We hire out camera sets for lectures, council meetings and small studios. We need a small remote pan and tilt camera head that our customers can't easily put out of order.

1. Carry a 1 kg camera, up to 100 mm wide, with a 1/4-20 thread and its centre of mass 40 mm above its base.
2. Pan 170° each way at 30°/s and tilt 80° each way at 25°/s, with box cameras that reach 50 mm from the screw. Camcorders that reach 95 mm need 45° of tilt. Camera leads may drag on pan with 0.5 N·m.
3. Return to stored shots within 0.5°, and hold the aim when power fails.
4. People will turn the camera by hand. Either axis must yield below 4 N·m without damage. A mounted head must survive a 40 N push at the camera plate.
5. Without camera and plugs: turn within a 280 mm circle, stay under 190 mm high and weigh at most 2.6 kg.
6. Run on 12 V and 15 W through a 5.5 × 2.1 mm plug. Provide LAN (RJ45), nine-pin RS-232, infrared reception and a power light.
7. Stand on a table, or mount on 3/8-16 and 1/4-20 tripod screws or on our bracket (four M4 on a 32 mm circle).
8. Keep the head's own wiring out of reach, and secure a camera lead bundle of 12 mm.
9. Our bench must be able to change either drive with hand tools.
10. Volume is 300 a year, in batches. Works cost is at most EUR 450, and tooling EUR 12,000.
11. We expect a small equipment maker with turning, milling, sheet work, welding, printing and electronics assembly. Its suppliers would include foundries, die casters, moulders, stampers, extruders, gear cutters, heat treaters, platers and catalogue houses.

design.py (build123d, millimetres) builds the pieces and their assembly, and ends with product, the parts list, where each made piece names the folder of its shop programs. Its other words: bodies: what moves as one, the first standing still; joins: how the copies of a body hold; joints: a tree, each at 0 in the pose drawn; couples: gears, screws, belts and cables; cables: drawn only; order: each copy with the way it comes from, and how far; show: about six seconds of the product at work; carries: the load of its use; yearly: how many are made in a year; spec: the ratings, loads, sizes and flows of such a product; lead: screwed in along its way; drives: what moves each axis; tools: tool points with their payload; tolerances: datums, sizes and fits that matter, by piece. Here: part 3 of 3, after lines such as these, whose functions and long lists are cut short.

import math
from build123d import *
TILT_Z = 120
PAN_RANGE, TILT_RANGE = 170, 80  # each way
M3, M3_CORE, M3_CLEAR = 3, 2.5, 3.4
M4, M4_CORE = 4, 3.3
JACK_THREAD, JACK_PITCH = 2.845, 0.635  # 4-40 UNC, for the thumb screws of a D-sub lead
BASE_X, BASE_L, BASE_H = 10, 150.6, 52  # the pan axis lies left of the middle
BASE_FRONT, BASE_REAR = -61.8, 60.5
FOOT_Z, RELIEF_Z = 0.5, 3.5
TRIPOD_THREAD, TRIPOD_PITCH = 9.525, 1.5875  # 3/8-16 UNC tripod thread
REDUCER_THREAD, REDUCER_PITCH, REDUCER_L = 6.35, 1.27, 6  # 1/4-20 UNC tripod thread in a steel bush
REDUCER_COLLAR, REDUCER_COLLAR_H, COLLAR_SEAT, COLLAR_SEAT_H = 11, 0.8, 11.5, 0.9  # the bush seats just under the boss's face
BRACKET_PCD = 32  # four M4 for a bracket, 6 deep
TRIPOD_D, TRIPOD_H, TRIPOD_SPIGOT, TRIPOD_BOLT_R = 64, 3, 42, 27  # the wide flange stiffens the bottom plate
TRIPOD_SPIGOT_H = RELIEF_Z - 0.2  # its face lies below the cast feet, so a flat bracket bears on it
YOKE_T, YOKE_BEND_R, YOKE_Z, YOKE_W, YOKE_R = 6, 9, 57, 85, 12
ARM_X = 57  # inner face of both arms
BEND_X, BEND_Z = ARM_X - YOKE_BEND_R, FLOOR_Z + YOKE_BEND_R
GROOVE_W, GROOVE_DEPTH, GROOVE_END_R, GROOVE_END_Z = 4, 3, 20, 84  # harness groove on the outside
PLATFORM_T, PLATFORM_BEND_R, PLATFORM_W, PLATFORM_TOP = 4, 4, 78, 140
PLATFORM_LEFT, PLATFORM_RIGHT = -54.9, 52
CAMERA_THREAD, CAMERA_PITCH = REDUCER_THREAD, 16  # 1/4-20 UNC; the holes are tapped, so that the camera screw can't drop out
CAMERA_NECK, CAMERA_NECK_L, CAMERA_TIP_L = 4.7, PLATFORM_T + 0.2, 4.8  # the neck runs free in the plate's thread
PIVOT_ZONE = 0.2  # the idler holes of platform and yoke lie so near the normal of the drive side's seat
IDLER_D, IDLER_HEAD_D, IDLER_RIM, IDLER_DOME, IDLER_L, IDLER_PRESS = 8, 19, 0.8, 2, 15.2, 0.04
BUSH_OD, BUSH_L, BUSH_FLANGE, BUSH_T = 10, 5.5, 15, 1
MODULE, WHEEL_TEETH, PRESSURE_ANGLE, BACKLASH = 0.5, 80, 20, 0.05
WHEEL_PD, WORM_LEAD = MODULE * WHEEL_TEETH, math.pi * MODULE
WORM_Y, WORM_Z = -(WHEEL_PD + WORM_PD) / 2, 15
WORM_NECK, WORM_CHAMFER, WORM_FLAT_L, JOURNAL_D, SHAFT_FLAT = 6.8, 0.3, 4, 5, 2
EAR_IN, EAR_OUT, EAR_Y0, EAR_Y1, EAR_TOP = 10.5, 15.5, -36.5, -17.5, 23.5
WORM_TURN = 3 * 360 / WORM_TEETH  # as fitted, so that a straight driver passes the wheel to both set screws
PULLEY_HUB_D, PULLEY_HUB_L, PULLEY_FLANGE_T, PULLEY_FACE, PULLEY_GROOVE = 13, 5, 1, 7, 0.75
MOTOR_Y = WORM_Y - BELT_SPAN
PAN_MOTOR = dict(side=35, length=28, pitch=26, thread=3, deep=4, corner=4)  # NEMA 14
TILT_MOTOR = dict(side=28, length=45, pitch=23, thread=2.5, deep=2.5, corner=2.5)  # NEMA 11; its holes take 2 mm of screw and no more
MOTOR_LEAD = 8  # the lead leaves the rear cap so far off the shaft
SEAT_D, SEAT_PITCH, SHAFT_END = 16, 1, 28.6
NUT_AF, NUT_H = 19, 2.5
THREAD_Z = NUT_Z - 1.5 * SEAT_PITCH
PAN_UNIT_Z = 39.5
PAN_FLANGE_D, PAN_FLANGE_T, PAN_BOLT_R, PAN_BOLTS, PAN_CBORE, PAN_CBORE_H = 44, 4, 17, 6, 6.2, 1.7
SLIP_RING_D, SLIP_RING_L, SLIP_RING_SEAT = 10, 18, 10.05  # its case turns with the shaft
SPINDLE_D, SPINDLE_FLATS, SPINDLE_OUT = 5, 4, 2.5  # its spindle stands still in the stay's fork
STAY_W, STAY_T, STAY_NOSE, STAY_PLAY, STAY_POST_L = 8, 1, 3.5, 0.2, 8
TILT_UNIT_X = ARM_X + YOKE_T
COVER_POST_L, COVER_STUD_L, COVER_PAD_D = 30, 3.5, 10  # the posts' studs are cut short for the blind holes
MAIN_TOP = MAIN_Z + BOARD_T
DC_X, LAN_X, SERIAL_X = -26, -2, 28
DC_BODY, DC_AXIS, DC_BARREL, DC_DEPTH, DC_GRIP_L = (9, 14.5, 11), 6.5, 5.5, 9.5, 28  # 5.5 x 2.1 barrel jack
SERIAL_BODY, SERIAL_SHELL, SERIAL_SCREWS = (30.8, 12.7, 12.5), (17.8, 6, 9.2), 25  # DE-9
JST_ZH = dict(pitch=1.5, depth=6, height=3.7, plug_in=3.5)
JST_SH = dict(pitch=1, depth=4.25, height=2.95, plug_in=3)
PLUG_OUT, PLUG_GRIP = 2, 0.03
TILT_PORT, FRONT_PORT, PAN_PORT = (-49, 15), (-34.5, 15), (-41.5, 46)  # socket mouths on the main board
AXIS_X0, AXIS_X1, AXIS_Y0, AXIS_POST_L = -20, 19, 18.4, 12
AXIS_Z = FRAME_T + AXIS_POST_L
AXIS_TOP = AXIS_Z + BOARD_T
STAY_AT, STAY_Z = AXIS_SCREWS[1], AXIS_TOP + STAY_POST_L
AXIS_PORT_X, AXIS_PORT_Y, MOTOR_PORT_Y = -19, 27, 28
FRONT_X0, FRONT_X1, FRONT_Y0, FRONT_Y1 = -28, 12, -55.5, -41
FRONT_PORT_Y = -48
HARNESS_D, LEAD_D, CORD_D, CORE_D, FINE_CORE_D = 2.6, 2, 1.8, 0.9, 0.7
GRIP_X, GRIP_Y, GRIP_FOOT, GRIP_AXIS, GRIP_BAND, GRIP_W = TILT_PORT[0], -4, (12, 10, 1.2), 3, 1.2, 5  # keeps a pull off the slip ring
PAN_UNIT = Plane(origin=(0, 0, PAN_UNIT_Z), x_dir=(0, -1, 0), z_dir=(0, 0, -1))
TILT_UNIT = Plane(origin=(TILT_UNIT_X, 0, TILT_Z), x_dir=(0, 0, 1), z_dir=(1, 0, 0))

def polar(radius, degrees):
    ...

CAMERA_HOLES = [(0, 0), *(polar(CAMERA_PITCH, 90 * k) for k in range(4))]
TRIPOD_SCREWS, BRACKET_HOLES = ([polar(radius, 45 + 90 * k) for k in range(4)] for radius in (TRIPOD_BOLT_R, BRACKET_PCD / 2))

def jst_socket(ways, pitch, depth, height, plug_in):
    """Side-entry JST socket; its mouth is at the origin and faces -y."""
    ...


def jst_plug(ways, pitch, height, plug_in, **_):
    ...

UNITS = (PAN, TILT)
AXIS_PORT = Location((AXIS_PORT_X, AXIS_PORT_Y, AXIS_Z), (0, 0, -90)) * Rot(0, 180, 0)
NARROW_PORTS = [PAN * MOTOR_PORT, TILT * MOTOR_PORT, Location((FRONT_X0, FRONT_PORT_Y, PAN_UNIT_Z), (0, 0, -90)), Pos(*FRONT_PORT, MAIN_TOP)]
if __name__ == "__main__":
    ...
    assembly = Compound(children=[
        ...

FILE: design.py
        *[unit * AXIS_PORT * jst_socket(8, **JST_SH) for unit in UNITS],  # Axis socket
        *[unit * AXIS_PORT * jst_plug(8, **JST_SH) for unit in UNITS],  # Axis plug
        *[place * jst_socket(4, **JST_ZH) for place in NARROW_PORTS],  # Lead socket
        *[place * jst_plug(4, **JST_ZH) for place in NARROW_PORTS],  # Lead plug
    ])


# ================================================================ product
def copies(name, *numbers):
    return [f"{name}-{n}" for n in numbers]


def made(folder, material, finish, **more):
    return {"folder": folder, "material": material, "finish": finish, **more}


def bought(name, material, finish, grams, **more):
    return {"bought": name, "material": material, "finish": finish, "grams": grams, **more}


def thread(male, d, start, end):
    pitches = {2.5: 0.45, M3: 0.5, M4: 0.7, JACK_THREAD: JACK_PITCH, REDUCER_THREAD: REDUCER_PITCH, TRIPOD_THREAD: TRIPOD_PITCH, SEAT_D: SEAT_PITCH}
    return {"male": male, "d": d, "pitch": pitches[d], "from": list(start), "to": list(end)}


def post_threads(length, stud, undercut=0, d=M3):
    return [thread(True, d, (0, 0, -undercut), (0, 0, -stud)), thread(False, d, (0, 0, length), (0, 0, length - min(6, length - 1)))]


def pulley_threads(side):
    outside, inside, z = PULLEY_HUB_D / 2, JOURNAL_D / 2, PULLEY_HUB_L / 2
    return [thread(False, M3, (-outside, 0, z), (-inside, 0, z)), thread(False, M3, (0, side * outside, z), (0, side * inside, z))]


def motor_threads(motor):
    half = motor["pitch"] / 2
    return [thread(False, motor["thread"], (x, y, 0), (x, y, -motor["deep"])) for x in (-half, half) for y in (-half, half)]


def point(unit, *xyz):
    return [round(v, 3) for v in unit.from_local_coords(xyz)]


def way(unit, x, y, z):
    return [round(v, 3) for v in unit.x_dir * x + unit.y_dir * y + unit.z_dir * z]


def of_unit(k, name, each):
    """The copies of a piece that belong to the pan (1) or tilt (2) unit."""
    return copies(name, *range((k - 1) * each + 1, k * each + 1))


def put(names, direction, travel, **more):
    return {"put": names if isinstance(names, list) else [names], "from": list(direction), "travel": travel, **more}


def worm_steps(k, unit, axis, worm_in):
    """Fits worm, motor and belt to a drive frame on the bench."""
    pulley_side, leaf_side = way(unit, 1, 0, 0), way(unit, -1, 0, 0)
    return [
        put([f"Fixed bearing outer-{k}", f"Fixed bearing inner-{k}"], pulley_side, 20),
        worm_in,
        put([f"Floating bearing outer-{k}", f"Floating bearing inner-{k}"], leaf_side, 20),
        put(f"Leaf spring-{k}", leaf_side, 20),
        put(of_unit(k, "Leaf screw", 2), leaf_side, 20),
        put(f"{axis} motor plate-1", pulley_side, 25),
        put(of_unit(k, "Plate screw", 2), pulley_side, 25),
        put([f"{axis} motor-1", f"{axis} motor shaft-1"], leaf_side, 50),
        put(copies(f"{axis} motor screw", 1, 2, 3, 4), pulley_side, 25),
        put(f"Pulley spacer-{k}", pulley_side, 25),
        put([f"Worm pulley-{k}", f"Motor pulley-{k}"], pulley_side, 25),
        *[put(f"Set screw-{k + 2 * n}", way(unit, 0, *polar(1, angle)), 20) for n, angle in enumerate((90 + WORM_TURN, 90, WORM_TURN, 180))],
        {"put": [f"Timing belt-{k}"], "in_place": "wound"},  # the endless belt is looped over both pulleys before they slide on
    ]


def clutch_steps(k, unit, outer_plate):
    """Closes the clutch over the wheel."""
    names = (f"Friction ring-{2 * k}", outer_plate, *of_unit(k, "Disc spring", 2), f"Clutch nut-{2 * k - 1}", f"Home vane-{k}", f"Clutch nut-{2 * k}")
    return [put(name, way(unit, 0, 0, 1), 35) for name in names]


def board_steps(k, unit, axis, *stay):
    """Slides the axis board over the vane, and plugs it."""
    top = way(unit, 0, 0, 1)
    return [
        put(of_unit(k, "Board post", 2), top, 30),
        {"group": f"{axis} board", "steps": [{"put": [f"Axis board-{k}"]}, put([f"Home sensor-{k}", f"Lead socket-{k}"], top, 15), put(f"Axis socket-{k}", way(unit, 0, 0, -1), 15)]},
        {"put": [f"@{axis} board"], "path": [way(unit, 0, 7, 0), way(unit, 0, 0, 40)]},
        *stay,
        put(of_unit(k, "Axis board screw", 2), top, 30),
        put([f"Axis plug-{k}", f"Lead plug-{k}"], way(unit, -1, 0, 0), 6),
    ]


def fixed_parts(k, axis):
    return [
        *[f"{name}-{k}" for name in ("Drive frame", "Fixed bearing outer", "Floating bearing outer", "Leaf spring", "Timing belt", "Axis board", "Home sensor", "Axis socket", "Axis plug", "Lead socket", "Lead plug")],
        *of_unit(k, "Frame screw", 3), *of_unit(k, "Leaf screw", 2), *of_unit(k, "Plate screw", 2), *of_unit(k, "Board post", 2), *of_unit(k, "Axis board screw", 2),
        f"{axis} motor plate-1", f"{axis} motor-1", *copies(f"{axis} motor screw", 1, 2, 3, 4),
    ]


def clutch_parts(k):
    # The wheel is free on its seat and turns with the shaft by friction alone; it slips under a hand
    return [f"Worm wheel-{k}", f"Wheel shim-{k}", f"Home vane-{k}", *of_unit(k, "Disc spring", 2), *of_unit(k, "Friction ring", 2), *of_unit(k, "Clutch nut", 2)]


def worm_parts(k):
    return [*[f"{name}-{k}" for name in ("Worm", "Fixed bearing inner", "Floating bearing inner", "Pulley spacer", "Worm pulley")], *copies("Set screw", k, k + 4)]


def route(body, unit, *points):
    return [[body, point(unit, *p), way(unit, *d)] for p, d in points]


PLUG_X, AXIS_PLUG_X = AXIS_X0 - PLUG_OUT, AXIS_PORT_X - PLUG_OUT

HARNESS_PORT_Z, MOTOR_PORT_Z, MAIN_PORT_Z = AXIS_Z - JST_SH["height"] / 2, AXIS_TOP + JST_ZH["height"] / 2, MAIN_TOP + JST_ZH["height"] / 2
IN_GROOVE, LEAD_Z = GROOVE_DEPTH / 2, WORM_Z + MOTOR_LEAD


def motor_lead(body, unit, *start):
    """From a motor's rear cap round the wheel to the axis board."""
    return {"d": LEAD_D, "finish": "black plastic", "through": route(
        body, unit, *start, ((PLUG_X - 8, MOTOR_PORT_Y - 8, MOTOR_PORT_Z), (0, 1, 0)), ((PLUG_X, MOTOR_PORT_Y, MOTOR_PORT_Z), (1, 0, 0)))}


def slip_ring_core(k, colour):
    """One of the eight cores that run as a round bundle from the slip ring's spindle through the grip, and fan out to the main board."""
    side, up = polar((HARNESS_D - FINE_CORE_D) / 2 - 0.03, (-1) ** k * (157.5 - 45 * (k // 2)))
    low, grip_z = RELIEF_Z + 1.5, RELIEF_Z + GRIP_AXIS
    bundle = (((-3.5, 0, low), 180), ((-13, 0, low), 180), ((-24, -11, low), 235), ((-37, -21, 5.5), 180), ((GRIP_X, GRIP_Y - GRIP_W / 2, grip_z), 90), ((GRIP_X, GRIP_Y + GRIP_W / 2, grip_z), 90))
    return {"d": FINE_CORE_D, "finish": f"{colour} plastic", "through": route(
        "base", Plane.XY, ((-up, side, PAN_UNIT_Z - SHAFT_END - SPINDLE_OUT), BELOW),
        *[(Vector(at) + Vector(*polar(side, heading - 90), up), (*polar(1, heading), 0)) for at, heading in bundle],
        ((TILT_PORT[0] + (k - 3.5) * JST_ZH["pitch"], TILT_PORT[1] - PLUG_OUT, MAIN_PORT_Z), Y))}


def front_core(k, colour):
    """One of the four cores from the front board to the main board."""
    off = (k - 1.5) * JST_ZH["pitch"]
    return {"d": CORE_D, "finish": f"{colour} plastic", "through": route(
        "base", Plane.XY, ((FRONT_X0 - PLUG_OUT, FRONT_PORT_Y + off, PAN_UNIT_Z + JST_ZH["height"] / 2), LEFT), ((-50 + 0.7 * off, -49 + 0.7 * off, 27), BELOW),
        ((-44 + off, -33, 12), (0.2, 1, 0)), ((-41 + off, -12, MAIN_PORT_Z), (0.2, 1, 0)),
        ((FRONT_PORT[0] + off, FRONT_PORT[1] - PLUG_OUT, MAIN_PORT_Z), Y))}


def power_cord(side):
    """One core of the adapter's twin lead."""
    off, z = side * CORD_D / 2, CORD_D / 2
    return {"d": CORD_D, "finish": "black rubber", "through": route(
        "base", Plane.XY, ((DC_X + off, BASE_REAR + DC_GRIP_L, MAIN_TOP + DC_AXIS), (0, 1, 0)), ((-46 + 0.6 * off, 122 + 0.8 * off, 5), (-0.8, 0.6, -0.25)),
        ((-85 + 0.35 * off, 138 + 0.95 * off, z), (-1, 0.35, 0)), ((-146 + 0.7 * off, 179 + 0.7 * off, z), (-1, 1, 0)))}


BLACK = "#3c3e42 paint"
PAN_MOTOR_NAME = "NEMA 14 stepper motor 35 x 28, D shaft 5 x 16, 0.12 N m, 1 A"
TILT_MOTOR_NAME = "NEMA 11 stepper motor 28 x 45, D shaft 5 x 16, 0.095 N m, 0.67 A"
SLIP_RING_NAME = "capsule slip ring 10 x 18, 8 ways, 1 A, gold contacts, with leads"
FLANGED_BEARING_NAME = "flanged ball bearing F685-ZZ 5 x 11 x 5"
CLUTCH_THREAD = [thread(True, SEAT_D, (0, 0, SHAFT_END), (0, 0, THREAD_Z))]
X, Y, Z = (1, 0, 0), (0, 1, 0), (0, 0, 1)
LEFT, FRONT, BELOW = (-1, 0, 0), (0, -1, 0), (0, 0, -1)
AXES = ((1, "pan", "base", PAN_UNIT), (2, "tilt", "yoke", TILT_UNIT))

product = {
    "name": "Remote pan and tilt camera head",
    "yearly": 300,
    "pieces": {
        "Base shell": made("base_shell", "aluminium A356", BLACK),
        "Bottom plate": made("bottom_plate", "aluminium 6061-T6", "aluminium"),
        "Tripod boss": made("tripod_boss", "aluminium 6061-T6", "aluminium", threads=[
            thread(False, TRIPOD_THREAD, (0, 0, COLLAR_SEAT_H - TRIPOD_SPIGOT_H), (0, 0, TRIPOD_H)), *[thread(False, M4, (x, y, -TRIPOD_SPIGOT_H), (x, y, TRIPOD_H)) for x, y in BRACKET_HOLES]]),
        "Connector plate": made("connector_plate", "steel DC01", BLACK),
        "Side cover": made("side_cover", "ABS", "#3c3e42 plastic"),
        "Pan housing": made("pan_housing", "aluminium 6061-T6", "aluminium"),
        "Bearing spacer": made("bearing_spacer", "aluminium 6061-T6", "aluminium"),
        "Pan shaft": made("pan_shaft", "free-cutting steel 11SMnPb30", "blackened steel", threads=CLUTCH_THREAD),
        "Yoke": made("yoke", "aluminium 5052-H32", BLACK),
        "Harness strip": made("harness_strip", "aluminium 5052-H32", BLACK),
        "Platform": made("platform", "aluminium 5052-H32", BLACK, threads=[
            thread(False, CAMERA_THREAD, (x, y, PLATFORM_TOP - PLATFORM_T), (x, y, PLATFORM_TOP)) for x, y in CAMERA_HOLES]),
        "Camera screw": bought("captive camera screw 1/4-20 UNC, neck 4.7 x 4.2, thread 4.8 long, knurled knob 16 x 5 with coin slot", "stainless steel 303", "stainless steel", 9.4, threads=[
            thread(True, CAMERA_THREAD, (0, 0, CAMERA_NECK_L), (0, 0, CAMERA_NECK_L + CAMERA_TIP_L))]),
        "Tilt shaft": made("tilt_shaft", "stainless steel 303", "stainless steel", threads=CLUTCH_THREAD),
        "Idler pin": made("idler_pin", "free-cutting steel 11SMnPb30", "blackened steel"),
        "Tilt cover": made("tilt_cover", "aluminium A356", BLACK),
        "Cover rim": made("cover_rim", "rubber EPDM", "#36383c rubber"),
        "Drive frame": made("drive_frame", "aluminium 6061-T6", "aluminium"),
        "Worm": made("worm", "stainless steel 420", "stainless steel"),
        "Clutch plate": made("clutch_plate", "stainless steel 304", "stainless steel"),
        "Stop plate": made("stop_plate", "stainless steel 304", "stainless steel"),
        "Friction ring": made("friction_ring", "phenolic laminate", "brown plastic"),
        "Home vane": made("home_vane", "steel DC01", "blackened steel"),
        "Leaf spring": made("leaf_spring", "stainless spring steel 301", "stainless steel", flexible=True),
        "Pan motor plate": made("pan_motor_plate", "steel DC01", "zinc steel"),
        "Tilt motor plate": made("tilt_motor_plate", "steel DC01", "zinc steel"),
        "Slip ring stay": made("slip_ring_stay", "steel DC01", "zinc steel"),
        "Pulley spacer": made("pulley_spacer", "brass C360", "brass"),
        "Main board": made("main_board", "FR4", "green plastic"),
        "Axis board": made("axis_board", "FR4", "green plastic"),
        "Front board": made("front_board", "FR4", "green plastic"),
        "Pan motor": bought(PAN_MOTOR_NAME, "laminated steel", "black paint", 126, threads=motor_threads(PAN_MOTOR)),
        "Pan motor shaft": bought(PAN_MOTOR_NAME, "stainless steel 303", "ground steel", 6),
        "Tilt motor": bought(TILT_MOTOR_NAME, "laminated steel", "black paint", 131, threads=motor_threads(TILT_MOTOR)),
        "Tilt motor shaft": bought(TILT_MOTOR_NAME, "stainless steel 303", "ground steel", 9),
        "Worm wheel": bought("throated worm wheel, module 0.5, 80 teeth, for a one-start right-hand worm of 9 pitch diameter, 5 wide, bore 16 H7", "phosphor bronze", "bronze", 46),
        "Slip ring case": bought(SLIP_RING_NAME, "PBT", "black plastic", 2.5),
        "Slip ring spindle": bought(SLIP_RING_NAME, "PBT", "black plastic", 1),
        "Worm pulley": bought("timing pulley GT2, 32 teeth, 6 mm belt, bore 5, 14 long", "aluminium 6061", "aluminium", 8.5, threads=pulley_threads(1)),
        "Motor pulley": bought("timing pulley GT2, 16 teeth, 6 mm belt, bore 5, 14 long", "aluminium 6061", "aluminium", 3, threads=pulley_threads(-1)),
        "Timing belt": bought("timing belt round-tooth 2 mm, 6 wide, endless, 110 long, 55 teeth", "rubber", "black rubber", 0.8, flexible=True),
        "Pan bearing outer": {"bought": "BEARING 6804"},
        "Pan bearing inner": {"bought": "BEARING 6804"},
        "Tilt bearing outer": {"bought": "BEARING 6005", "finish": "ground steel"},
        "Tilt bearing inner": {"bought": "BEARING 6005", "finish": "ground steel"},
        "Floating bearing outer": {"bought": "BEARING 685"},
        "Floating bearing inner": {"bought": "BEARING 685"},
        "Fixed bearing outer": bought(FLANGED_BEARING_NAME, "bearing steel", "ground steel", 1.6),
        "Fixed bearing inner": bought(FLANGED_BEARING_NAME, "bearing steel", "ground steel", 0.6),
        "Wave washer": bought("wave spring washer 20 x 28 x 0.3, for 20 mm shaft, 40 N", "spring steel", "bright steel", 0.7, flexible=True),
        "Pan circlip": bought("shaft circlip DIN 471 20 x 1.2, groove 19 x 1.3", "spring steel", "blackened spring steel", 1.3, flexible=True),
        "Tilt circlip": bought("shaft circlip DIN 471 25 x 1.2, groove 23.9 x 1.3", "spring steel", "blackened spring steel", 1.9, flexible=True),
        "Disc spring": bought("disc spring DIN 2093 C, 31.5 x 16.3 x 0.8, 687 N", "spring steel 51CrV4", "phosphated, dark grey", 3.6),
        "Wheel shim": bought("shim ring 16 x 34 x 0.4, stainless, from a set of 0.05 to 0.8", "stainless steel 304", "stainless steel", 2.2),
        "Clutch nut": bought("thin panel nut M16x1, hexagon 19, 2.5 thick, brass", "brass", "nickel", 2.6, threads=[thread(False, SEAT_D, (0, 0, 0), (0, 0, NUT_H))]),
        "Idler bush": bought("flanged plain bush 8 x 10 x 5.5, flange 15, plastic", "filled pa6 with solid lubricant", "dark grey plastic", 0.4),
        "Idler shim": bought("shim ring 8 x 14 x 0.5, steel, DIN 988", "steel strip, cold rolled", "blackened steel", 0.4),
        "Idler clip": {"bought": "DIN6799 6", "finish": "blackened steel"},
        "Cable clip": bought("self-adhesive locking cable clip, 15 mm", "PA6", "#303236 plastic", 3.5),
        "Clip pad": bought("double-sided foam tape 35 x 17 x 1.5", "foam", "#e8e6d8 plastic", 0.2),
        "Harness grip": bought("self-adhesive push-in cable clip, 2.6 mm", "PA6", "white plastic", 0.3),
        "Rubber pad": {"bought": "FOOT 10x1.5"},
        "Cover post": bought("male-female hexagon standoff M3 x 30 + 3.5, 5.5 across flats, aluminium", "aluminium 6061", "aluminium", 2.1, threads=post_threads(COVER_POST_L, COVER_STUD_L)),
        "Board post": bought("male-female hexagon standoff M3 x 12 + 6, 5.5 across flats, brass", "brass", "brass", 2.67, threads=post_threads(AXIS_POST_L, 6, 0.75)),
        "Stay post": bought("male-female hexagon standoff M3 x 8 + 6, 5.5 across flats, brass", "brass", "brass", 1.8, threads=post_threads(STAY_POST_L, 6, 0.75)),
        "Jack screw": bought("D-sub jack screw 4-40 UNC, 5 + 5 long, 4.75 across flats", "brass", "nickel", 0.9, threads=post_threads(5, 5, d=JACK_THREAD)),
        "Clinch standoff": {"bought": "STANDOFF M3x6"},
        "Reducer bush": bought("slotted reducer bush 3/8-16 to 1/4-20 UNC, 6 long, with collar", "stainless steel 303", "stainless steel", 1.8, threads=[
            thread(True, TRIPOD_THREAD, (0, 0, REDUCER_COLLAR_H), (0, 0, REDUCER_L)), thread(False, REDUCER_THREAD, (0, 0, 0), (0, 0, REDUCER_L))]),
        "Base stop pin": {"bought": "ISO2338 4x16"},
        "Yoke stop pin": {"bought": "ISO2338 4x8"},
        "Tilt stop pin": bought("hardened dowel pin 3 m6 x 12, steel, ISO 8734", "hardened steel, 60 HRC", "ground steel", 0.67),
        **{name: {"bought": "ISO2338 3x8"} for name in ("Hub dowel", "Flange dowel")},
        "Hub screw": {"bought": "ISO10642 M6x16", "finish": "blackened steel"},
        "Cover screw": {"bought": "ISO10642 M3x8", "finish": "blackened steel"},
        "Bottom screw": {"bought": "ISO10642 M3x8"},
        "Boss screw": {"bought": "ISO10642 M3x5"},
        "Strip screw": {"bought": "ISO7380 M3x4", "finish": "blackened steel"},
        "Housing screw": {"bought": "ISO4762 M3x8"},
        "Frame screw": {"bought": "ISO4762 M3x8"},
        "Pan motor screw": {"bought": "ISO4762 M3x5"},
        "Tilt motor screw": {"bought": "ISO4762 M2.5x4"},
        "Set screw": {"bought": "ISO4026 M3x4"},
        **{name: {"bought": "ISO7380 M3x6"} for name in ("Flange screw", "Plate screw", "Axis board screw", "Front board screw", "Main board screw")},
        "Leaf screw": {"bought": "ISO7380 M3x5"},
        "Panel screw": {"bought": "ISO7380 M3x5", "finish": "blackened steel"},
        "Side cover screw": {"bought": "ISO7380 M3x6", "finish": "blackened steel"},
        "Home sensor": bought("slotted optical switch, side mounted, 3 mm slot, 20 mA", "PC", "black plastic", 0.4),
        "Power lamp": bought("LED 3 mm green, 10 mA, legs bent", "epoxy", "#a6d81e plastic", 0.1),
        "Infrared receiver": bought("infrared receiver module 38 kHz, 3.3 V, 3 mm round black head, three legs bent", "epoxy", "black plastic", 0.1),
        "DC jack": bought("DC barrel jack 5.5 x 2.1 for boards, 24 V 2.5 A", "PBT", "black plastic", 1.7),
        "DC plug": bought("DC barrel plug 5.5 x 2.1 on the lead of a 12 V 2 A adapter", "PVC", "black plastic", 4),
        "LAN jack": bought("RJ45 jack with magnetics, HR911105A", "PBT", "nickel", 5.5),
        "Serial socket": bought("D-sub DE-9 plug for boards, right angle", "PBT", "nickel", 8, threads=[
            thread(False, JACK_THREAD, (side * SERIAL_SCREWS / 2, 0, SERIAL_BODY[2] / 2), (side * SERIAL_SCREWS / 2, -6, SERIAL_BODY[2] / 2)) for side in (1, -1)]),
        "Harness socket": bought("JST ZH socket S8B-ZR-SM4A, 8 ways, 1 A", "PA6", "#eee8d5 plastic", 0.4),
        "Harness plug": bought("JST ZH plug ZHR-8, 8 ways, 1 A", "PA6", "white plastic", 0.3),
        "Axis socket": bought("JST SH socket SM08B-SRSS, 8 ways, 1 A", "PA6", "#eee8d5 plastic", 0.2),
        "Axis plug": bought("JST SH plug SHR-08V-S, 8 ways, 1 A", "PBT", "white plastic", 0.1),
        "Lead socket": bought("JST ZH socket S4B-ZR-SM4A, 4 ways, 1 A", "PA6", "#eee8d5 plastic", 0.25),
        "Lead plug": bought("JST ZH plug ZHR-4, 4 ways, 1 A", "PA6", "white plastic", 0.15),
    },
    "bodies": {
        "base": ["Base shell-1"],
        "yoke": ["Yoke-1", "Pan shaft-1", "Slip ring case-1", "Flange dowel-1", *copies("Flange screw", *range(1, PAN_BOLTS + 1)), "Yoke stop pin-1", *copies("Pan bearing inner", 1, 2), "Wave washer-1", "Pan circlip-1",
                 *clutch_parts(1), *copies("Clutch plate", 1, 2), "Harness strip-1", *copies("Strip screw", 1, 2), "Clip pad-1", "Cable clip-1", "Tilt bearing outer-1", "Idler pin-1", "Idler shim-1", "Idler clip-1",
                 "Tilt cover-1", "Cover rim-1", *copies("Cover post", 1, 2, 3, 4), *copies("Cover screw", 1, 2, 3, 4), *copies("Tilt stop pin", 1, 2), *fixed_parts(2, "Tilt")],
        "platform": ["Platform-1", "Camera screw-1", "Tilt shaft-1", "Tilt bearing inner-1", "Tilt circlip-1", "Hub screw-1", "Hub dowel-1", "Idler bush-1", "Stop plate-1", "Clutch plate-3", *clutch_parts(2)],
        "pan worm": worm_parts(1),
        "tilt worm": worm_parts(2),
        "pan rotor": ["Pan motor shaft-1", "Motor pulley-1", *copies("Set screw", 3, 7)],
        "tilt rotor": ["Tilt motor shaft-1", "Motor pulley-2", *copies("Set screw", 4, 8)],
    },
    # Screws, set screws and nuts in the yoke, the hub and both drives are locked with thread locker; only the clutch nuts are listed so
    "joins": [
        ["Base stop pin-1", "Base shell-1", "press"], ["Yoke stop pin-1", "Yoke-1", "press"], ["Idler pin-1", "Yoke-1", "press"], ["Idler bush-1", "Platform-1", "press"],
        ["Hub dowel-1", "Tilt shaft-1", "press"], ["Flange dowel-1", "Yoke-1", "press"], ["Tilt bearing outer-1", "Drive frame-2", "press"], ["Tilt bearing inner-1", "Tilt shaft-1", "press"],
        *[[f"{name} bearing inner-{k}", f"Worm-{k}", "press"] for k in (1, 2) for name in ("Fixed", "Floating")],
        *[[name, "Drive frame-2", "press"] for name in copies("Tilt stop pin", 1, 2)],
        *[[name, "Bottom plate-1", "press"] for name in copies("Clinch standoff", 1, 2, 3, 4, 5)],  # their heads are clinched in flush
        *[[name, "Bottom plate-1", "glue"] for name in [*copies("Rubber pad", 1, 2, 3, 4), "Harness grip-1"]],
        ["Slip ring case-1", "Pan shaft-1", "glue"], *[[f"{name} bearing outer-{k}", f"Drive frame-{k}", "glue"] for k in (1, 2) for name in ("Fixed", "Floating")],  # retaining compound
        ["Tilt bearing outer-1", "Drive frame-2", "glue"], *[[name, "Pan housing-1", "glue"] for name in copies("Pan bearing outer", 1, 2)],  # retaining compound
        ["Clutch nut-2", "Pan shaft-1", "glue"], ["Clutch nut-4", "Tilt shaft-1", "glue"],  # thread locker
        ["Clip pad-1", "Yoke-1", "glue"], ["Cable clip-1", "Clip pad-1", "glue"],
        *[[f"{name}-{k}", f"Axis board-{k}", "solder"] for k in (1, 2) for name in ("Home sensor", "Axis socket", "Lead socket")],
        *[[name, "Front board-1", "solder"] for name in ("Power lamp-1", "Infrared receiver-1", "Lead socket-3")],
        *[[name, "Main board-1", "solder"] for name in ("DC jack-1", "LAN jack-1", "Serial socket-1", "Harness socket-1", "Harness socket-2", "Lead socket-4")],
        # The plugs are held by their spring contacts and come out by hand
        *[[f"{kind} plug-{k}", f"{kind} socket-{k}", "press"] for kind, count in (("Harness", 2), ("Axis", 2), ("Lead", 4)) for k in range(1, count + 1)],
        ["DC plug-1", "DC jack-1", "press"],
    ],
    # The ranges are the controller's; beyond them pin meets pin at 173.6 degrees of pan, and lug meets pin at 82.8 of tilt, where the platform clears the clip by 1.9.
    # The limits can be set over either port. Tilt is delivered set to 50 each way, for a camera that reaches up to 105 from its screw; the whole range suits one that reaches 58.
    # Each axis's home offset is measured against its stops and stored; the head homes at power-up and on command, which restores the presets after a slip.
    "joints": [
        {"name": "pan", "type": "hinge", "on": "base", "moves": "yoke", "at": [0, 0, BASE_H], "axis": Z, "range": [-PAN_RANGE, PAN_RANGE]},
        {"name": "tilt", "type": "hinge", "on": "yoke", "moves": "platform", "at": [0, 0, TILT_Z], "axis": X, "range": [-TILT_RANGE, TILT_RANGE]},
        *[{"name": f"{axis} {part}", "type": "hinge", "on": on, "moves": f"{axis} {part}", "at": point(unit, 0, y, WORM_Z), "axis": way(unit, 1, 0, 0)}
          for k, axis, on, unit in AXES for part, y in (("worm", WORM_Y), ("rotor", MOTOR_Y))],
    ],
    "couples": [
        {"follows": "pan worm", "drive": "pan", "ratio": WHEEL_TEETH, "between": ["Worm-1", "Worm wheel-1"]},
        {"follows": "tilt worm", "drive": "tilt", "ratio": -WHEEL_TEETH, "between": ["Worm-2", "Worm wheel-2"]},
        *[{"follows": f"{axis} rotor", "drive": f"{axis} worm", "between": [f"Motor pulley-{k}", f"Worm pulley-{k}"], "belt": f"Timing belt-{k}"} for k, axis, on, unit in AXES],
    ],
    # A third of the holding torque through 160:1 at 24 % gives 0.9 N m on pan, at 0.6 of the motor's rated current, and 1.2 on tilt; the clutches hold at least three times the 0.6 of a tilted camera. The worms lock themselves.
    "drives": [
        {"joint": "pan", "by": ["Pan motor-1", "Pan motor shaft-1"], "rated": 0.9, "peak": 1.5, "speed": 30},
        {"joint": "tilt", "by": ["Tilt motor-1", "Tilt motor shaft-1"], "rated": 1.1, "peak": 2, "speed": 25},
    ],
    "tools": [{"on": "Platform-1", "at": [0, 0, TILT_Z + 60], "payload_kg": 1}],
    "carries": [{"on": ["Platform-1"], "newtons": 10}],
    # Rails: 12 V, 1.25 A at most, from the 2 A adapter by the twin lead, DC jack, 2 A fuse and reverse diode; 3.3 V, 0.3 A, from the step-down converter U1.
    # Pan motor, 0.6 A a phase: driver U5, 8-core jumper, pan axis board, motor lead. Tilt motor, 0.67 A a phase: driver U6, 8 cores, slip ring in the pan shaft, 8-core harness, tilt axis board, motor lead.
    # Both currents fall to a third at rest. The leads to the main board are long enough to be plugged with the bottom plate held 40 mm off.
    # The slip ring comes tested, with both plugs on its leads, and no lead twists. Its SH plug goes up the shaft's bore, and the harness is laid in the open groove before shaft and strip are screwed on.
    # Its ZH plug passes through the pan bearings and the clutch's pieces as they go on.
    # Home sensors: 3.3 V, 10 mA each, over the same two cables to inputs of the processor U2. Lamp and infrared receiver: 4-core front lead to U2.
    # There is no brake, encoder, fan or stop button: a stop command, a lost link or a watchdog reset lets the drivers' enable line go high, which cuts both motors.
    "cables": [
        *[slip_ring_core(k, colour) for k, colour in enumerate(("brown", "red", "orange", "yellow", "green", "blue", "grey", "black"))],
        {"d": HARNESS_D, "finish": "grey plastic", "through": [
            *route("yoke", Plane.XY, ((0, 0, PAN_UNIT_Z - SHAFT_END + SLIP_RING_L), Z), ((-3, 0, YOKE_Z + IN_GROOVE - 9), Z), ((6, 0, YOKE_Z + IN_GROOVE), X), ((BEND_X, 0, YOKE_Z + IN_GROOVE), X),
                   ((TILT_UNIT_X - IN_GROOVE, 0, BEND_Z), Z)),
            *route("yoke", TILT_UNIT, ((-37, 0, -IN_GROOVE - 0.1), X), ((-28.9, 0, 6.5), Z), ((-30.5, 10, HARNESS_PORT_Z), Y), ((-30.5, AXIS_PORT_Y - 8.5, HARNESS_PORT_Z), Y), ((AXIS_PLUG_X, AXIS_PORT_Y, HARNESS_PORT_Z), X))]},
        {"d": HARNESS_D, "finish": "grey plastic", "through": [
            *route("base", PAN_UNIT, ((AXIS_PLUG_X, AXIS_PORT_Y, HARNESS_PORT_Z), LEFT)),
            *route("base", Plane.XY, ((-28, 36, 27), (0, 0.8, 0.6)), ((-40, 46, 35), LEFT), ((-52, 33, 38), FRONT), ((-46, 17, 29), (0.3, 0, -1)),
                   ((PAN_PORT[0], 29, 16.5), (0, 1, -0.45)), ((PAN_PORT[0], PAN_PORT[1] - PLUG_OUT, MAIN_PORT_Z), Y))]},
        motor_lead("base", PAN_UNIT, ((EAR_OUT - PAN_MOTOR["length"], MOTOR_Y + MOTOR_LEAD, LEAD_Z), LEFT), ((PLUG_X, MOTOR_Y + MOTOR_LEAD, LEAD_Z), LEFT), ((PLUG_X - 8, MOTOR_Y + MOTOR_LEAD + 8, LEAD_Z), Y)),
        motor_lead("yoke", TILT_UNIT, ((-24, MOTOR_Y + TILT_MOTOR["side"] / 2, LEAD_Z), Y), ((-24, -30, LEAD_Z), Y), ((PLUG_X - 8, -10, LEAD_Z), Y)),
        *[front_core(k, colour) for k, colour in enumerate(("red", "green", "yellow", "black"))],
        power_cord(1),
        power_cord(-1),
    ],
    "order": [
        {"put": ["Base shell-1"]},
        put("Base stop pin-1", Z, 20),
        {"group": "pan bearings", "steps": [
            {"put": ["Pan housing-1"]}, put(["Pan bearing outer-1", "Pan bearing inner-1"], Z, 25), put("Bearing spacer-1", Z, 20), put(["Pan bearing outer-2", "Pan bearing inner-2"], Z, 15)]},
        put("@pan bearings", BELOW, 60),
        put(copies("Housing screw", 1, 2, 3, 4), BELOW, 55),
        {"group": "yoke", "steps": [
            {"put": ["Yoke-1"]},
            put(["Yoke stop pin-1", "Flange dowel-1"], BELOW, 12),
            {"group": "pan shaft", "steps": [{"put": ["Pan shaft-1"]}, put(["Slip ring case-1", "Slip ring spindle-1"], BELOW, 25)]},
            put("@pan shaft", BELOW, 20),
            put(copies("Flange screw", *range(1, PAN_BOLTS + 1)), BELOW, 55),
            put("Harness strip-1", (1, 0, -1), 10),
            put("Strip screw-1", BELOW, 12),
            put("Strip screw-2", X, 12),
            {"group": "platform", "steps": [{"put": ["Platform-1"]}, put("Idler bush-1", LEFT, 12)]},
            put("@platform", Z, 60),
            put("Idler shim-1", BELOW, 30),
            put("Idler pin-1", LEFT, 25),
            put("Idler clip-1", BELOW, 25),
            {"group": "Tilt drive", "steps": [
                {"put": ["Drive frame-2"]},
                put(copies("Tilt stop pin", 1, 2), X, 15),
                {"group": "tilt hub", "steps": [{"put": ["Tilt shaft-1"]}, put("Hub dowel-1", LEFT, 12), put(["Tilt bearing outer-1", "Tilt bearing inner-1"], X, 45), put("Tilt circlip-1", X, 30)]},
                put("@tilt hub", LEFT, 35),
                # The shim is picked by the depth from the frame's ears to the stop plate, and the thickness of lining and wheel
                *[put(name, X, 30) for name in ("Stop plate-1", "Wheel shim-2", "Friction ring-3", "Worm wheel-2")],
                *worm_steps(2, TILT_UNIT, "Tilt", {"put": ["Worm-2"], "path": [[0, 0, -10 * WORM_LEAD], [0, 0, -50]], "lead": WORM_LEAD, "at": point(TILT_UNIT, 0, WORM_Y, WORM_Z)}),
                *clutch_steps(2, TILT_UNIT, "Clutch plate-3")]},
            put("@Tilt drive", X, 30),
            put(of_unit(2, "Frame screw", 3), X, 45),
            put("Hub screw-1", LEFT, 25),
            *board_steps(2, TILT_UNIT, "Tilt"),
            put("Camera screw-1", BELOW, 20)]},
        put("@yoke", Z, 60),
        # The shim is picked by the height of the clutch plate over the frame's bosses, and the thickness of lining and wheel
        *[put(name, BELOW, 40) for name in ("Wave washer-1", "Pan circlip-1", "Clutch plate-1", "Wheel shim-1", "Friction ring-1")],
        # The throated wheel is laid into its worm from the side, and goes onto the shaft with the frame
        {"group": "Pan drive", "steps": [{"put": ["Drive frame-1"]}, *worm_steps(1, PAN_UNIT, "Pan", put("Worm-1", Y, 70)), put("Worm wheel-1", LEFT, 60)]},
        put("@Pan drive", BELOW, 60),
        put(of_unit(1, "Frame screw", 3), BELOW, 45),
        *clutch_steps(1, PAN_UNIT, "Clutch plate-2"),
        *board_steps(1, PAN_UNIT, "Pan", put("Stay post-1", BELOW, 25), {"put": ["Slip ring stay-1"], "path": [way(PAN_UNIT, STAY_AT[0] / 5, STAY_AT[1] / 5, 0), [0, 0, -20]]}),
        {"group": "front board", "steps": [{"put": ["Front board-1"]}, put(["Power lamp-1", "Infrared receiver-1", "Lead socket-3"], Z, 15), put("Lead plug-3", LEFT, 8)]},
        {"put": ["@front board"], "path": [[0, 6, 0], [0, 0, -55]]},
        put(copies("Front board screw", 1, 2), BELOW, 45),
        {"group": "bottom", "steps": [
            {"put": ["Bottom plate-1"]},
            put(copies("Clinch standoff", 1, 2, 3, 4, 5), BELOW, 12),
            put(["Tripod boss-1", "Harness grip-1"], Z, 12),
            put([*copies("Boss screw", 1, 2, 3, 4), "Reducer bush-1"], BELOW, 12),
            {"group": "main board", "steps": [{"put": ["Main board-1"]}, put(["DC jack-1", "LAN jack-1", "Serial socket-1", "Harness socket-1", "Harness socket-2", "Lead socket-4"], Z, 20)]},
            put("@main board", Z, 20),
            put(copies("Main board screw", 1, 2, 3, 4, 5), Z, 25),
            {"put": ["Harness plug-1", "Harness plug-2", "Lead plug-4"], "path": [[0, -4.2, 0], [0, 0, 18]]}]},
        put("@bottom", BELOW, 35),
        put(copies("Bottom screw", 1, 2, 3, 4, 5), BELOW, 12),
        put(copies("Rubber pad", 1, 2, 3, 4), BELOW, 8),
        put("Connector plate-1", Y, 15),
        put([*copies("Panel screw", 1, 2, 3, 4), *copies("Jack screw", 1, 2)], Y, 15),
        put("Side cover-1", Y, 55),
        put(copies("Side cover screw", 1, 2), Y, 15),
        put(copies("Cover post", 1, 2, 3, 4), X, 40),
        {"group": "cover", "steps": [{"put": ["Tilt cover-1"]}, put("Cover rim-1", LEFT, 12)]},
        put("@cover", X, 45),
        put(copies("Cover screw", 1, 2, 3, 4), X, 15),
        put("Clip pad-1", FRONT, 45),
        put("Cable clip-1", FRONT, 45),
        put("DC plug-1", Y, 20),
    ],
    "show": [
        {"light": True, "seconds": 0.3},
        {"move": {"pan": -70, "tilt": 30}, "seconds": 1.5},
        {"move": {"pan": 110, "tilt": 30}, "seconds": 2},
        {"move": {"pan": 110, "tilt": -60}, "seconds": 1.2},
        {"move": {"pan": 0, "tilt": 0}, "seconds": 1.5},
    ],
    "tolerances": {"Platform": {"features": [{"at": [PLATFORM_LEFT + PLATFORM_T / 2, 0, TILT_Z + BUSH_OD / 2], "size": "H7", "position": PIVOT_ZONE}]},
                   "Yoke": {"features": [{"at": [-ARM_X - YOKE_T / 2, 0, TILT_Z + IDLER_D / 2], "size": "H7", "position": PIVOT_ZONE}]}},
    "spec": {"grams": 2100, "volts": 12, "watts": 15, "mates": [["Reducer bush-1", "1/4-20"], ["Tripod boss-1", "3/8-16"], ["Tripod boss-1", f"PCD {BRACKET_PCD}"]],
             "loads": [{"joint": "tilt", "newton_metres": 0.6}, {"joint": "pan", "newton_metres": 0.5}]},
}
